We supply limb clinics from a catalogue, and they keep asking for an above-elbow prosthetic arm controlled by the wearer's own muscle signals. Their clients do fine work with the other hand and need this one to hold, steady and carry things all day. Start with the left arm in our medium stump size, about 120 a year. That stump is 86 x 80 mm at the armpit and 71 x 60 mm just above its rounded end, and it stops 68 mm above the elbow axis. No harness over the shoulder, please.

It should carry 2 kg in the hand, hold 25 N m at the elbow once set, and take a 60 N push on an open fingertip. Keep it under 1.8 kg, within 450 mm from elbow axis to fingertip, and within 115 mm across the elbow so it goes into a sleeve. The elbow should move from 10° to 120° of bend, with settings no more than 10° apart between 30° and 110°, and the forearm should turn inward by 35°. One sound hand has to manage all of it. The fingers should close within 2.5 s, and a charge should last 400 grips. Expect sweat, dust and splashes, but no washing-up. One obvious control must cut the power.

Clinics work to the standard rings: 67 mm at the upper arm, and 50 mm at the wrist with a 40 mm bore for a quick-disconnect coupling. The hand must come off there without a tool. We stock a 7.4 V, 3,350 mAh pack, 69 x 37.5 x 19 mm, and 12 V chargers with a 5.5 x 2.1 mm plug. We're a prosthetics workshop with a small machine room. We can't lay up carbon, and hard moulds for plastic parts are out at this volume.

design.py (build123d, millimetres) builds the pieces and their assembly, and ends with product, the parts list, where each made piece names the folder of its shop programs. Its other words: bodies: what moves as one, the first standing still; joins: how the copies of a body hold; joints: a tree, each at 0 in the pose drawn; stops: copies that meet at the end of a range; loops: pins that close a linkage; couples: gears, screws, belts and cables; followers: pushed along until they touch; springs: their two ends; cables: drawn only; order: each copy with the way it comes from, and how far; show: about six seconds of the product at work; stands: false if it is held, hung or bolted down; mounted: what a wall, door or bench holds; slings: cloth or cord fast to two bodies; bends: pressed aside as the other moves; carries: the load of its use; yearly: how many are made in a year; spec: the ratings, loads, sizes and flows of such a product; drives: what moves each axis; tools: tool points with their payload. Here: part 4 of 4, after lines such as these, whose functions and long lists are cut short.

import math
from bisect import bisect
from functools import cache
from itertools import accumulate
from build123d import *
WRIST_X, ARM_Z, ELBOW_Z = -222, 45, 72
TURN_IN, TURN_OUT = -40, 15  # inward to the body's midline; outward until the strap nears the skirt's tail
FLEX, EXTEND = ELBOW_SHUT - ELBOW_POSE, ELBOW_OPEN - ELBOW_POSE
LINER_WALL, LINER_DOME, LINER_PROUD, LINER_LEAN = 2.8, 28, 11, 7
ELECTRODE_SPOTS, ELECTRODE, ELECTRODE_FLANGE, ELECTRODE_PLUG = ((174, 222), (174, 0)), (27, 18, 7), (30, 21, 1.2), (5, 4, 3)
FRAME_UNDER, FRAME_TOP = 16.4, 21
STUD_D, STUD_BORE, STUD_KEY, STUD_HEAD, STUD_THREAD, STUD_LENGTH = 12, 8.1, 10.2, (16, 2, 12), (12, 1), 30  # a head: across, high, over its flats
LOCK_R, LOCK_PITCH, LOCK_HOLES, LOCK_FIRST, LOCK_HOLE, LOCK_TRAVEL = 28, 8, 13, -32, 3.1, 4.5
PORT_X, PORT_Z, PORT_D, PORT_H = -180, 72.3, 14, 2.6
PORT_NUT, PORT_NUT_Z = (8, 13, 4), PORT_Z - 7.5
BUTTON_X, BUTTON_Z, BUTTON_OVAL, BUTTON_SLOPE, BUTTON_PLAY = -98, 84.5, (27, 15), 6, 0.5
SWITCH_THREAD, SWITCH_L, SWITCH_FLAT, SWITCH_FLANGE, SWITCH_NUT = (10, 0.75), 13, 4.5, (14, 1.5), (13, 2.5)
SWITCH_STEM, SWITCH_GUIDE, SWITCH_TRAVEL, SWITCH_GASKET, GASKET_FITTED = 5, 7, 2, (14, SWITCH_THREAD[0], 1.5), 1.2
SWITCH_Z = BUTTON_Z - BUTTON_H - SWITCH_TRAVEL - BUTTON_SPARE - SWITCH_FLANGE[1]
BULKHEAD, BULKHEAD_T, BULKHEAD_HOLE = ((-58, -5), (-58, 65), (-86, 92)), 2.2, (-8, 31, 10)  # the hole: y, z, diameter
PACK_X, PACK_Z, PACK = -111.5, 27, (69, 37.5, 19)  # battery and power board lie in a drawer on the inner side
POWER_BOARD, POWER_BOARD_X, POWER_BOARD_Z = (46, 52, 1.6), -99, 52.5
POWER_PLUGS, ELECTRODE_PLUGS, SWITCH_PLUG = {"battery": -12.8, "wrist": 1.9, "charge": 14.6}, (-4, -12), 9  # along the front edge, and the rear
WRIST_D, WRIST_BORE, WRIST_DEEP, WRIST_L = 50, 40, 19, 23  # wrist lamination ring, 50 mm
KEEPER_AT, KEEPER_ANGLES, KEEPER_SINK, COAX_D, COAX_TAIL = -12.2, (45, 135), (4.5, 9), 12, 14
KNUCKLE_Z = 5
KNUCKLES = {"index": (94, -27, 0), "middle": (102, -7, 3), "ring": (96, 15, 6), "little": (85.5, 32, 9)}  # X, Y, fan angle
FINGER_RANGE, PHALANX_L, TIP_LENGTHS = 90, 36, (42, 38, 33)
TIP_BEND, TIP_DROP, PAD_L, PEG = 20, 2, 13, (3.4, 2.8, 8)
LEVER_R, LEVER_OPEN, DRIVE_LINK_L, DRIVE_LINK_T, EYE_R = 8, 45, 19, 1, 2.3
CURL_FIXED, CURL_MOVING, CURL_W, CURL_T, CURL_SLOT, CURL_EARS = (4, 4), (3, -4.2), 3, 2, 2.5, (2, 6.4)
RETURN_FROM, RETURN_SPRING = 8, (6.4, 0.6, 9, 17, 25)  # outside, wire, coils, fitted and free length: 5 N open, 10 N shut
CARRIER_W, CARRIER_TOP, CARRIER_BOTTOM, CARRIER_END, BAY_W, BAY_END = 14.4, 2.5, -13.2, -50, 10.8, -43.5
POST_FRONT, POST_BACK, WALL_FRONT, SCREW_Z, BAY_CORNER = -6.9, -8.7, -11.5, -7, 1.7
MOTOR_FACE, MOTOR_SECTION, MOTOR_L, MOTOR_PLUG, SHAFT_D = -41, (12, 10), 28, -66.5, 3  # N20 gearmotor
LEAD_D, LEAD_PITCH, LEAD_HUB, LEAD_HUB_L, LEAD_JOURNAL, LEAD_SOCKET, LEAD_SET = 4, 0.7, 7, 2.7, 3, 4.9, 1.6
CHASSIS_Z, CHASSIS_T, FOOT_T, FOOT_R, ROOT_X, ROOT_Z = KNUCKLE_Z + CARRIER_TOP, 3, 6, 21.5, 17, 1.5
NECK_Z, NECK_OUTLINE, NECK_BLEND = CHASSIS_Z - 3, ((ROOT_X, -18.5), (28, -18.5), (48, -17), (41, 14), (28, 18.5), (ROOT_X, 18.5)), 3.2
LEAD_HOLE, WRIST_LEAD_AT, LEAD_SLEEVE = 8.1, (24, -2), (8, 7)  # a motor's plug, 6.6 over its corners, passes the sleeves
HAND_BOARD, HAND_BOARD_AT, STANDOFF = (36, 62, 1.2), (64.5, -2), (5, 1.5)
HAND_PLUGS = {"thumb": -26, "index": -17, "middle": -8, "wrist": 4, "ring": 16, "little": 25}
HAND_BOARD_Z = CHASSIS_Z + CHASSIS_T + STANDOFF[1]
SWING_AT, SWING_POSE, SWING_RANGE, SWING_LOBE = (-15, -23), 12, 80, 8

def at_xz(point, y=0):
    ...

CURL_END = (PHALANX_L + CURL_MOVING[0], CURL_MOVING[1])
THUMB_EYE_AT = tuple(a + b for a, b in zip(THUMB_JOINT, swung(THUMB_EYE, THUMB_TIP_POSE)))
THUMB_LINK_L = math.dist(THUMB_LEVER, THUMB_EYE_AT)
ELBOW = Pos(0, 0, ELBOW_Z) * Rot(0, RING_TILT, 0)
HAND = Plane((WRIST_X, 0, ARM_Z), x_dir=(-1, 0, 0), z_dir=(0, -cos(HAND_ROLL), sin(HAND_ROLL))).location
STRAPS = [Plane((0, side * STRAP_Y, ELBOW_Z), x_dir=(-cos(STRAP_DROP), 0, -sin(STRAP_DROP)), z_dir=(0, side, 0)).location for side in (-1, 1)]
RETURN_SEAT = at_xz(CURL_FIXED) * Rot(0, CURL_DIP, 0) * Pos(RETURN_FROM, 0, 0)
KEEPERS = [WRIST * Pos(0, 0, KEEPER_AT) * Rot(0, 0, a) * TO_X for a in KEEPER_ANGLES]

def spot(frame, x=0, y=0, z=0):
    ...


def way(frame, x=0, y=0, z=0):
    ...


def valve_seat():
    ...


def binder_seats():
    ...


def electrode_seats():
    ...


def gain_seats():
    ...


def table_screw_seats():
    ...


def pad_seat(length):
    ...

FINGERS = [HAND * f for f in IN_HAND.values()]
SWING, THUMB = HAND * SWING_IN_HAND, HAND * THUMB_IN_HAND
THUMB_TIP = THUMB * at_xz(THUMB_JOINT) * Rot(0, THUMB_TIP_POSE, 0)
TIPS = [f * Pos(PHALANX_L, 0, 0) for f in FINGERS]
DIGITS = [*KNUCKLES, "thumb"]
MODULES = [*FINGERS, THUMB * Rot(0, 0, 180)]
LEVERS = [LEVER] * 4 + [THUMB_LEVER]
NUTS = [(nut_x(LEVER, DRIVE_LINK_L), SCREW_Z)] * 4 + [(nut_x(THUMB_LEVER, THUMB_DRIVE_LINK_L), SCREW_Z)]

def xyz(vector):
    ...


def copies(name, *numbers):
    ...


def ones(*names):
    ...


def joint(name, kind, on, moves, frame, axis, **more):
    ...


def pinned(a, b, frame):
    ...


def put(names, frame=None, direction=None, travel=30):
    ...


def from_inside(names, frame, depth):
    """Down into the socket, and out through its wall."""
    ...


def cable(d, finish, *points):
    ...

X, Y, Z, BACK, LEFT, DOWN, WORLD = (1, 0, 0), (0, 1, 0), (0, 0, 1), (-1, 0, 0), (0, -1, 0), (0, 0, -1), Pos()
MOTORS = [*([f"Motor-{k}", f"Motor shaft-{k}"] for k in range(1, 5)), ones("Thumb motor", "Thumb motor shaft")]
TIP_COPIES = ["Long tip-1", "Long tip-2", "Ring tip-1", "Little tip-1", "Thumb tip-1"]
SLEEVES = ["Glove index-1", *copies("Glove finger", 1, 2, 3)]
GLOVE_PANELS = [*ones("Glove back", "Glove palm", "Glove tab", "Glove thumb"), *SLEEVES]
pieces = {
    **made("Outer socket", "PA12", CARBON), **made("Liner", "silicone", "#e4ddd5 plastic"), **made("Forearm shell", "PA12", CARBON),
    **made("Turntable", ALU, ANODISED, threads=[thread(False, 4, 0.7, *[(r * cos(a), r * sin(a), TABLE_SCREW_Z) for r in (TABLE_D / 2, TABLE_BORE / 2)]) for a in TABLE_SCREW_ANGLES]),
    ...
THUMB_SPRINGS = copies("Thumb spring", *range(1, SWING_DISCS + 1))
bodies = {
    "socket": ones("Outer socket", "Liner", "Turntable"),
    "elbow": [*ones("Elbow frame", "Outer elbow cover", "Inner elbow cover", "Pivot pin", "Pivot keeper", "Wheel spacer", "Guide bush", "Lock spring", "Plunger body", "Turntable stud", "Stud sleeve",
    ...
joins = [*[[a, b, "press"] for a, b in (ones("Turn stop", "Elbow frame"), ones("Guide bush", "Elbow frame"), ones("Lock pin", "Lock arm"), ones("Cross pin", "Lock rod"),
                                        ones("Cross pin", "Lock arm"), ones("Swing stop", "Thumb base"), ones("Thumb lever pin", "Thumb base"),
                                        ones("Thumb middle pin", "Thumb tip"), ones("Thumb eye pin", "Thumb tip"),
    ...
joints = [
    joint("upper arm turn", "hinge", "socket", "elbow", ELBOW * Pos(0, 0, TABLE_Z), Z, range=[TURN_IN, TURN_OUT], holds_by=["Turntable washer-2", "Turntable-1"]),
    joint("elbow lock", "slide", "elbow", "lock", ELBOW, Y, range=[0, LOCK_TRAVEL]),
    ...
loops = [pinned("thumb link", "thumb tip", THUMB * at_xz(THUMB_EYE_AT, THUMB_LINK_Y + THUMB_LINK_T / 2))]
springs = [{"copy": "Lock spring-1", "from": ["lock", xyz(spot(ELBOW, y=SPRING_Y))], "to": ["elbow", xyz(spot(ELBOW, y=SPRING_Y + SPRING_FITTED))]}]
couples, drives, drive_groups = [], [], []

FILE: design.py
for k, (digit, module, lever, nut_at, tip, (case, shaft)) in enumerate(zip(DIGITS, MODULES, LEVERS, NUTS, TIP_COPIES, MOTORS), 1):
    host, worked = ("thumb", "thumb base") if digit == "thumb" else ("palm", digit)
    links = copies("Thumb drive link", 1, 2) if digit == "thumb" else copies("Drive link", 2 * k - 1, 2 * k)
    bodies[host] += [case, *(f"{n}-{k}" for n in ("Carrier", "Backstop", "Motor screw", "Thrust cage", "Buffer spring")), *copies("Carrier screw", 2 * k - 1, 2 * k)]
    bodies[f"{digit} screw"] = [shaft, *(f"{n}-{k}" for n in ("Lead screw", "Hub screw", "Thrust race"))]
    bodies[f"{digit} nut"], bodies[f"{digit} drive links"] = [f"Trunnion nut-{k}"], links
    joins += [[f"Knuckle pin-{k}", f"Carrier-{k}", "press"], [f"Pad-{k}", tip, "glue"]]
    if digit != "thumb":
        cheeks, core = copies("Cheek", 2 * k - 1, 2 * k), f"Tip core-{k}"
        bodies["palm"] += [f"Knuckle pin-{k}", f"Link pin-{2 * k - 1}"]
        bodies[digit] = [*(f"{n}-{k}" for n in ("Phalanx", "Lever pin", "Tie pin")), *cheeks, SLEEVES[k - 1]]
        bodies[f"{digit} link"], bodies[f"{digit} tip"] = [f"Curl link-{k}", f"Return spring-{k}"], [core, tip, f"Pad-{k}", f"Middle pin-{k}", f"Link pin-{2 * k}"]
        joins += [[f"Link pin-{2 * k - 1}", f"Carrier-{k}", "press"], [f"Link pin-{2 * k}", core, "press"], [f"Middle pin-{k}", core, "press"], [tip, core, "glue"],
                  [f"Tie pin-{k}", f"Phalanx-{k}", "press"], *([f"{n}-{k}", c, "press"] for n in ("Lever pin", "Tie pin") for c in cheeks)]
        springs.append({"copy": f"Return spring-{k}", "from": [digit, xyz(spot(module * RETURN_SEAT))], "to": [f"{digit} link", xyz(spot(module * RETURN_SEAT, RETURN_SPRING[3]))]})
        joints += [joint(digit, "hinge", "palm", digit, module, Y, range=[0, FINGER_RANGE]),
                   joint(f"{digit} tip", "hinge", digit, f"{digit} tip", TIPS[k - 1], Y),
                   joint(f"{digit} link", "hinge", "palm", f"{digit} link", module * at_xz(CURL_FIXED), Y)]
        loops.append(pinned(f"{digit} link", f"{digit} tip", module * at_xz(CURL_END)))
    joints += [joint(f"{digit} nut", "slide", host, f"{digit} nut", module * at_xz(nut_at), X),
               joint(f"{digit} drive links", "hinge", f"{digit} nut", f"{digit} drive links", module * at_xz(nut_at), Y),
               joint(f"{digit} screw", "hinge", host, f"{digit} screw", module * Pos(POST_BACK, 0, SCREW_Z), X)]
    loops.append(pinned(f"{digit} drive links", worked, module * at_xz(lever)))
    couples.append({"follows": f"{digit} screw", "drive": f"{digit} nut", "ratio": -360 / LEAD_PITCH, "between": [f"Lead screw-{k}", f"Trunnion nut-{k}"]})
    # At 1 A and 7.4 V, on the lever's mean arm. A finger: 69 mN m, 180 N at the nut, 10 to 14 N at its pad, shut in 1.9 s. The thumb: 99 mN m, 250 N, 19 N, 1.7 s;
    # its peak is at the 1.3 A that it may draw once the fingers have stopped, for 25 N at its pad
    drives.append({"joint": digit, "by": [case, shaft], **(dict(rated=0.75, peak=2.4, speed=36) if digit == "thumb" else dict(rated=0.48, peak=1.25, speed=47))})
    drive_groups += [{"group": f"{digit} nut", "steps": [put(f"Trunnion nut-{k}"), put(links[0], module, LEFT), put(links[1], module, Y)]},
        {"group": f"{digit} drive", "steps": [  # the screw goes through the bearing and is turned through the nut; its hub is set with the collar on the bearing
            put(f"Carrier-{k}"), put(f"Buffer spring-{k}", module, DOWN), put(f"@{digit} nut", module, DOWN), put([f"Thrust race-{k}", f"Thrust cage-{k}"], module, DOWN),
            put(f"Lead screw-{k}", module, BACK, 50), put(f"Backstop-{k}", module, DOWN), put([case, shaft], module, BACK),
            put(f"Hub screw-{k}", module, DOWN), put(f"Motor screw-{k}", module, Z)]}]

finger_groups = [group for k, (digit, f) in enumerate(zip(KNUCKLES, FINGERS), 1) for group in (
    {"group": f"{digit} link", "steps": [put(f"Curl link-{k}"), put(f"Return spring-{k}", f * RETURN_SEAT, BACK)]},
    {"group": f"{digit} tip", "steps": [put(f"Tip core-{k}"), put(TIP_COPIES[k - 1], f, X), put(f"Pad-{k}", f * Rot(0, TIP_BEND, 0), X)]},
    {"group": digit, "steps": [  # every pin goes in while its eyes are in view; the cheeks are pressed on last, like a chain's side plates
        put(f"@{digit} drive"), put(f"@{digit} link", f, X), put(f"Link pin-{2 * k - 1}", f, Y), put(f"@{digit} tip", f, X), put(f"Link pin-{2 * k}", f, Y),
        put(f"Lever pin-{k}", f, Y), put(f"Phalanx-{k}", f, Z), *[put(f"{n}-{k}", f, Y) for n in ("Knuckle pin", "Middle pin", "Tie pin")],
        put(f"Cheek-{2 * k - 1}", f, LEFT), put(f"Cheek-{2 * k}", f, Y)]})]

order = [
    *drive_groups, *finger_groups,
    {"group": "thumb base", "steps": [
        put("Thumb base-1"), *[{"put": [f"Thumb shim-{k}"], "path": [xyz(way(SWING, y=y)), xyz(way(SWING, z=20))]} for k, y in ((1, 3), (2, -3))], put("Swing stop-1", SWING, BACK)]},
    {"group": "thumb", "steps": [
        put("@thumb drive"), put("Thumb shell-1", THUMB, X, 65), put(copies("Carrier screw", 9, 10), THUMB, Z),
        put("Thumb link-1", THUMB * Rot(0, -math.degrees(math.asin((THUMB_EYE_AT[1] + LEVER_R) / THUMB_LINK_L)), 0), X, 80),
        put("Thumb tip-1", THUMB, X), put(ones("Thumb middle pin", "Thumb eye pin"), THUMB, Y), put("Pad-5", THUMB_TIP, X),
        put("@thumb base", THUMB, BACK), put("Knuckle pin-5", THUMB, Y), put("Thumb lever pin-1", THUMB, Y)]},
    {"group": "chassis", "steps": [put("Chassis-1"), put("Thumb stud-1", HAND, BACK, 35), put("Foot sleeve-1", HAND, BACK), put(copies("Lead sleeve", 1, 2, 3), HAND, Z)]},
    {"group": "hand", "steps": [  # the glove is stretched on
        put("Wrist hub-1"), put("Coaxial socket-1", HAND, BACK), put(ones("Coupling rotor", "Coupling insert"), HAND, BACK), put("@chassis", HAND, X), put(copies("Chassis screw", 1, 2, 3), HAND, X),
        put("Thumb washer-1", HAND, X), put("@thumb", HAND, X), *[put(c, HAND, X, 12) for c in ("Thumb washer-2", "Thumb pressure washer-1", *THUMB_SPRINGS, "Thumb nut-1")],
        *[put(f"@{digit}", f, X, 80) for digit, f in zip(KNUCKLES, FINGERS)], put(copies("Carrier screw", *range(1, 9)), HAND, Z),
        put("Hand board-1", HAND, Z), put(copies("Hand board screw", 1, 2, 3), HAND, Z),
        put("Palm cover-1", HAND, DOWN, 60), put("Back cover-1", HAND, Z), put(copies("Hand cover screw", 1, 2), HAND, Z),
        *[{"put": [panel], "in_place": "opened"} for panel in GLOVE_PANELS]]},
    {"group": "lock arm", "steps": [put("Lock arm-1"), put("Lock pin-1", ELBOW, LEFT)]},
    {"group": "elbow", "steps": [
        put("Elbow frame-1"), put("Turn stop-1", ELBOW, Z), put("Turntable stud-1", ELBOW, DOWN, 80), put("Guide bush-1", ELBOW, Y), put("Stud sleeve-1", ELBOW, Z, 35),
        *[put(c, ELBOW, Z) for c in ("Turntable washer-1", "Turntable-1", "Turntable washer-2", "Pressure washer-1", "Turntable spring-1", "Turntable nut-1")],
        put("Lock wheel-1", ELBOW, DOWN, 50), put("Wheel spacer-1", ELBOW, DOWN, 50),
        put("Pivot pin-1", ELBOW, LEFT, 60), put("Pivot keeper-1", ELBOW, X, 40), put(copies("Keeper screw", 1, 2), ELBOW, LEFT),
        *[put(c, ELBOW, X, 45) for c in ("Brake washer-1", "Brake washer-2", "Brake shoe-1")], put("Brake screw-1", ELBOW, LEFT, 35), put("Brake spring-1", ELBOW, Y), put("Brake nut-1", ELBOW, Y),
        put("@lock arm", ELBOW, Y, 45), put("Lock rod-1", ELBOW, LEFT, 85), put("Cross pin-1", ELBOW, X), put(ones("Plunger body", "Plunger ball"), ELBOW, DOWN), put("Lock spring-1", ELBOW, Y),
        put("Outer elbow cover-1", ELBOW, LEFT, 45), put("Inner elbow cover-1", ELBOW, Y, 45), put(copies("Elbow cover screw", 1, 2), ELBOW, LEFT), put(copies("Elbow cover screw", 3, 4), ELBOW, Y)]},
    {"group": "supply", "steps": [
        put("Cradle-1"), put("Battery pad-1", WORLD, LEFT, 50), put("Battery-1", WORLD, LEFT, 50),
        {"put": ["Power board-1"], "path": [[0, 0, 3], [0, -60, 0]]}, put(copies("Power board screw", 1, 2, 3, 4), WORLD, Z)]},
    {"group": "wrist ring", "steps": [put("Wrist ring-1"), put("Coaxial plug-1", WORLD, BACK, 40), put("Plug nut-1", WORLD, X)]},
    {"group": "forearm", "steps": [
        put("Forearm shell-1"), put(copies("Insert", 1, 2), WORLD, LEFT), put("Warning label-1", WORLD, LEFT), put(copies("Insert", 3, 4, 5, 6), WORLD, Y),
        put("Switch gasket-1", WORLD, Z), put(ones("Power switch", "Switch stem"), WORLD, Z), {"put": ["Switch nut-1"], "path": [[0, 0, -12], [0, 60, 0]]}, put("Power button-1", WORLD, Z),
        {"put": ["Charging nut-1"], "path": [[0, 0, ARM_Z - PORT_NUT_Z], [-60, 0, 0]]},
        put("Charging socket-1", WORLD, Z), put("@wrist ring", WORLD, BACK, 40),
        put("@supply", WORLD, Y, 80), put(copies("Cradle screw", 1, 2), WORLD, Y)]},
    *[{"group": f"strap {k}", "steps": [put(f"Strap-{k}"), put(f"Pivot bush-{k}", s, DOWN)]} for k, s in enumerate(STRAPS, 1)],
    put("@forearm"), put("@elbow", ELBOW, Z, 90),
    *[step for k, s in enumerate(STRAPS, 1) for step in (put(f"@strap {k}", s, Z), put(copies("Strap screw", 2 * k - 1, 2 * k), s, Z))],
    put("Lock button-1", ELBOW, LEFT), put("Lock button-2", ELBOW, Y),
    put("Outer socket-1", ELBOW, Z, 60), *[put(c, s, Z, 35) for c, s in zip(copies("Long socket screw", 1, 2) + copies("Socket screw", 1, 2), table_screw_seats())],
    put("Liner-1", Rot(0, LINER_LEAN, 0), Z, 160), *[from_inside([f"Electrode-{k}"], s, 22) for k, s in enumerate(electrode_seats(), 1)],
    from_inside(["Valve tube-1"], valve_seat(), 32), put("Valve seat-1", valve_seat(), Z), put("Valve plug-1", valve_seat(), Z, 40),
    *[step for k, s in enumerate(binder_seats(), 1) for step in (put(f"Binding post-{k}", s, DOWN, 12), put(f"Binding screw-{k}", s, Z))],
    put("@hand", HAND, X, 40), *[put(f"Wrist screw-{k}", s, Z) for k, s in enumerate(KEEPERS, 1)],
    *[put(f"Gain plug-{k}", s, Z) for k, s in enumerate(gain_seats(), 1)],
]

#   pack rail, 7.4 V, 5 A peak: battery > power board (5 A fuse, transistor switch worked by the red button, the only stop) > coaxial plug > hand board, two wires a pole
#   red button, 0.3 mA: two wires from its sealed switch to a keyed plug on the power board, for the transistor's gate; with the plug out, the hand is off
#   charge rail, 12 V, 1 A: charging socket > power board (fuse, diode, 8.4 V charger that reads the pack's thermistor) > battery; while it is plugged in, the pack rail is off
#   logic rail, 3.3 V, 40 mA: regulator on the hand board > controller and five Hall sensors; the controller also reads the pack rail,
#     and refuses a new grip from 6.8 V at rest, so that a closed hand can still be opened
#   five gearmotors, held to 1 A each by the controller (the thumb's to 1.3 A once the fingers have stopped), and to 0.3 A onto the open stop: one H-bridge, shunt and resettable fuse each on the hand board;
#     a five-core lead carries motor and Hall sensor; the screws lock themselves, so there are no brakes
#   two electrodes, 7.4 V, 1 mA: three-core leads to the power board; their signals go on through the coaxial plug to two analogue inputs of the controller.
#     Each lead is plugged at both ends, and threaded by its slim plug at the electrode
PLUG_END_X, POWER_EDGE, POWER_LEAD_Z = WRIST_X + WRIST_DEEP + COAX_TAIL, POWER_BOARD[0] / 2 - 0.5, POWER_BOARD_Z + POWER_BOARD[2] + 1.3
BOARD_EDGE, BOARD_LEAD_Z = HAND_BOARD_AT[0] - HAND_BOARD[0] / 2, HAND_BOARD_Z + HAND_BOARD[2] + 1.4
RED, BLACK_WIRE, GREY = "red rubber", "black rubber", "grey rubber"
WRIST_WIRES = ((1.2, RED, 2.6), (1.2, RED, 1.35), (1.4, GREY, 0), (1.2, BLACK_WIRE, -1.35), (1.2, BLACK_WIRE, -2.6))  # diameter, colour, place in the row


def to_hand_board(name, y=0):
    return "palm", HAND, (BOARD_EDGE + 0.5, HAND_BOARD_AT[1] + HAND_PLUGS[name] + y, BOARD_LEAD_Z), X


def supply_leads(plug, wires, *points):
    """A row of wires from one of the power board's front plugs."""
    run = [((POWER_BOARD_X - POWER_EDGE, POWER_PLUGS[plug], POWER_LEAD_Z), BACK), *points]
    return [cable(d, finish, *[("forearm", Pos(0, y, 0), p, v) for p, v in run]) for d, finish, y in wires]


def service_loop(y, low):
    """Slack in front of the drawer: it comes right out with its plugs in."""
    return [((-146, y, POWER_LEAD_Z), BACK), ((-154, y, 47), DOWN), ((-154, y, low + 6), DOWN), ((-160, y, low), BACK), ((-166, y, low + 6), Z), ((-166, y, 46), Z)]


def electrode_lead(k, y, *on_the_deck):
    """It has slack on the socket's deck, behind the bulkhead for the elbow's whole range, and under the drawer."""
    hole_y, hole_z, plug_y = BULKHEAD_HOLE[0] + y, BULKHEAD_HOLE[1], ELECTRODE_PLUGS[k]
    return cable(2, GREY, ("socket", electrode_seats()[k], (-6 - ELECTRODE_PLUG[0] / 2, 0, ELECTRODE[2] + ELECTRODE_PLUG[2] / 2), BACK), *[("socket", *p) for p in on_the_deck],
                 ("elbow", ELBOW, (0, y, FRAME_UNDER + STUD_LENGTH + 1), DOWN), ("elbow", ELBOW, (0, y, FRAME_UNDER - 1), DOWN), ("elbow", ELBOW, (-8, y - 1.4, 7.5), (-1, 0, -0.4)),
                 *[("forearm", WORLD, p, v) for p, v in (
                     ((-27, hole_y + 2, 34), (-0.1, -0.3, -1)), ((-39, hole_y - 1, 14), BACK), ((-49, hole_y, 23), (-0.3, 0, 1)), ((BULKHEAD[0][0], hole_y, hole_z), BACK),
                     ((-72, hole_y + 9, 13), (-1, 0.3, -0.6)), ((-100, hole_y + 12, 8), BACK), ((-107, hole_y + 9, 14.5), Z), ((-100, hole_y + 4, 21), X), ((-76, hole_y - 5, 21), X),
                     ((-67, plug_y - 2, 32), Z), ((-67, plug_y, 48), Z), ((POWER_BOARD_X + POWER_EDGE, plug_y, POWER_LEAD_Z), BACK))])


def switch_lead(d, finish, apart):
    """It lies in a loop over the board, so that the drawer comes out with the plug in."""
    ends = ((BUTTON_X, 0, SWITCH_Z - SWITCH_L), DOWN), ((POWER_BOARD_X + POWER_EDGE, SWITCH_PLUG, POWER_LEAD_Z), BACK)
    loop = (((-103, 0, 58), BACK), ((-112, -9, 61), LEFT), ((-102, -17, 63), X), ((-84, -6, 64), (1, 1, 0)), ((-71, SWITCH_PLUG, 64), X), ((-66, SWITCH_PLUG, 60), DOWN))
    return cable(d, finish, *[("forearm", Pos(0, 0, apart) if v[1] else Pos(0, apart, 0), p, v) for p, v in (ends[0], *loop, ends[1])])


cables = [
    switch_lead(0.8, RED, 0.5), switch_lead(0.8, BLACK_WIRE, -0.5),
    electrode_lead(0, 1.2, (WORLD, (-6, 30, 148), (0.2, -0.1, -1)), (ELBOW, (6, 26, 47), (1, 0, -0.4)), (ELBOW, (24, 12, 46), (0.2, -1, 0.1)), (ELBOW, (8, 3, 54), (-1, -0.1, 0.1))),
    electrode_lead(1, -1.2, (WORLD, (65, -2, 146), (-0.2, -0.2, -1)), (ELBOW, (22, -24, 48), (-1, -0.5, -0.4)), (ELBOW, (-16, -18, 46), (-0.6, 1, 0.1)), (ELBOW, (-8, -2.5, 54), (1, 0.2, 0.1))),
    *supply_leads("battery", ((1.6, RED, 3), (1, GREY, 1), (1.6, BLACK_WIRE, -3)), ((-140, POWER_PLUGS["battery"], PACK_Z + PACK[2] - 0.3), (-0.6, 0, -1))),
    *supply_leads("wrist", WRIST_WIRES, *service_loop(POWER_PLUGS["wrist"], 16), ((-171, 1, 52), BACK), ((-177, 0, 48), (-1, 0, -1)), ((PLUG_END_X, 0, ARM_Z), BACK)),
    *supply_leads("charge", ((1.2, RED, 1), (1.2, BLACK_WIRE, -1)), *service_loop(13, 20), ((-171, 12, 52), (-1, -0.3, 0.3)), ((-178, 5, 54), (-0.5, -1, 0.2)), ((PORT_X, 0, PORT_Z - 12), Z)),
    *[cable(d, finish, *[("palm", HAND * Pos(0, y, 0), p, v) for p, v in (
        ((23.4 - WRIST_DEEP, 0, 0), X), ((ROOT_X, 0, 0), X), ((*WRIST_LEAD_AT, NECK_Z + 1), Z), ((*WRIST_LEAD_AT, CHASSIS_Z + CHASSIS_T), Z), ((34, 0.5, 16), (1, 0.2, 0)))], to_hand_board("wrist", 1.4 * y)) for d, finish, y in WRIST_WIRES],
    *[cable(1.6, "white rubber", ("palm", f, (MOTOR_PLUG, 0, SCREW_Z + MOTOR_SECTION[1] / 2 + 1), Z), ("palm", f, (MOTOR_PLUG, 0, CARRIER_TOP + 1.5), Z),
            ("palm", f, (MOTOR_PLUG + 6, 0, BOARD_LEAD_Z - KNUCKLE_Z), X), to_hand_board(name)) for name, f in zip(KNUCKLES, FINGERS)],
    # the thumb's lead crosses to the palm close by the swing's axis, toward the middle of its range, in a slack bow
    cable(1.6, "white rubber", ("thumb", THUMB, (-MOTOR_PLUG, 0, SCREW_Z + MOTOR_SECTION[1] / 2 + 1), Z), ("thumb", THUMB, (60, 1, 4.8), (-1, 0.2, 0)), ("thumb", THUMB, (42, 5.2, 4.6), BACK),
          ("thumb", THUMB, (12, 5.2, 4.6), BACK), ("thumb", THUMB, (1, 8.5, 7), (-1, 0.4, 0)), ("thumb base", SWING, (12, 10.5, 12), DOWN), ("thumb base", SWING, (19, 10.5, 1), X),
          ("palm", HAND, (27, -25, -11), (0, -1, 0.3)), ("palm", HAND, (20, -27, 0), (0, 0.5, 1)), ("palm", HAND, (23, -22, 12), (0.8, 0, 1)), ("palm", HAND, (34, -24, 16.8), X), to_hand_board("thumb")),
]

OPEN, GRIP = dict.fromkeys(KNUCKLES, 0), dict.fromkeys(KNUCKLES, 75)
product = {
    "name": "Above-elbow myoelectric prosthetic arm",
    "yearly": 120,
    "pieces": pieces, "bodies": bodies, "joins": joins, "joints": joints, "loops": loops, "couples": couples, "drives": drives, "order": order, "cables": cables, "springs": springs,
    "followers": [{"joint": "detent", "between": ["Plunger ball-1", "Lock rod-1"], "toward": 1}],
    "stops": [*[{"joint": "elbow", "at": a, "between": ["Lock wheel-1", "Elbow frame-1"]} for a in (EXTEND, FLEX)],
              *[{"joint": "upper arm turn", "at": a, "between": ["Turn stop-1", "Turntable-1"]} for a in (TURN_IN, TURN_OUT)],
              *[{"joint": "thumb swing", "at": a, "between": ["Swing stop-1", "Chassis-1"]} for a in (0, SWING_RANGE)],
              {"joint": "elbow lock", "at": 0, "between": ["Lock arm-1", "Elbow frame-1"]}, {"joint": "elbow lock", "at": LOCK_TRAVEL, "between": ["Lock button-1", "Strap-1"]},
              {"joint": "power", "at": SWITCH_TRAVEL, "between": ["Switch stem-1", "Power switch-1"]}],
    # the glove is one piece of stretch fabric; its panels are drawn apart and without creases
    "slings": [["Glove thumb-1", "palm", "thumb"], *[[s, "palm", digit] for s, digit in zip(SLEEVES, KNUCKLES)]],
    "bends": [["Glove thumb-1", other] for other in ones("Thumb base", "Wrist hub", "Forearm shell")],
    "tools": [{"on": "Chassis-1", "at": xyz(spot(HAND, 85, 0, -30)), "payload_kg": 2}],
    "carries": [{"on": ["Chassis-1"], "newtons": 20}],
    "stands": False, "mounted": ["Liner-1"],  # it hangs on the wearer's arm by suction
    "show": [{"move": {"elbow lock": LOCK_TRAVEL}, "seconds": 0.3},
             {"move": {"elbow": FLEX, "upper arm turn": -35, "wrist": -50, "thumb": -30}, "seconds": 1.3},
             {"move": {"elbow lock": 0, "thumb swing": 70}, "seconds": 0.5},
             {"move": {**GRIP, "thumb": -8}, "seconds": 1.6},
             {"move": {**OPEN, "thumb": 0, "wrist": 30}, "seconds": 1.6},
             {"move": {"thumb swing": 0, "wrist": 0, "elbow lock": LOCK_TRAVEL}, "seconds": 0.5},
             {"move": {"elbow": 0, "upper arm turn": 0}, "seconds": 1},
             {"move": {"elbow lock": 0}, "seconds": 0.2}],
    "spec": {"grams": 1600, "volts": 7.4,
             "loads": [{"joint": "elbow", "newton_metres": 25},
                       {"on": "Long tip-2", "newtons": 60, "way": xyz(way(FINGERS[1], z=1)), "at": xyz(spot(TIPS[1] * pad_seat(TIP_LENGTHS[0])))}]},
}
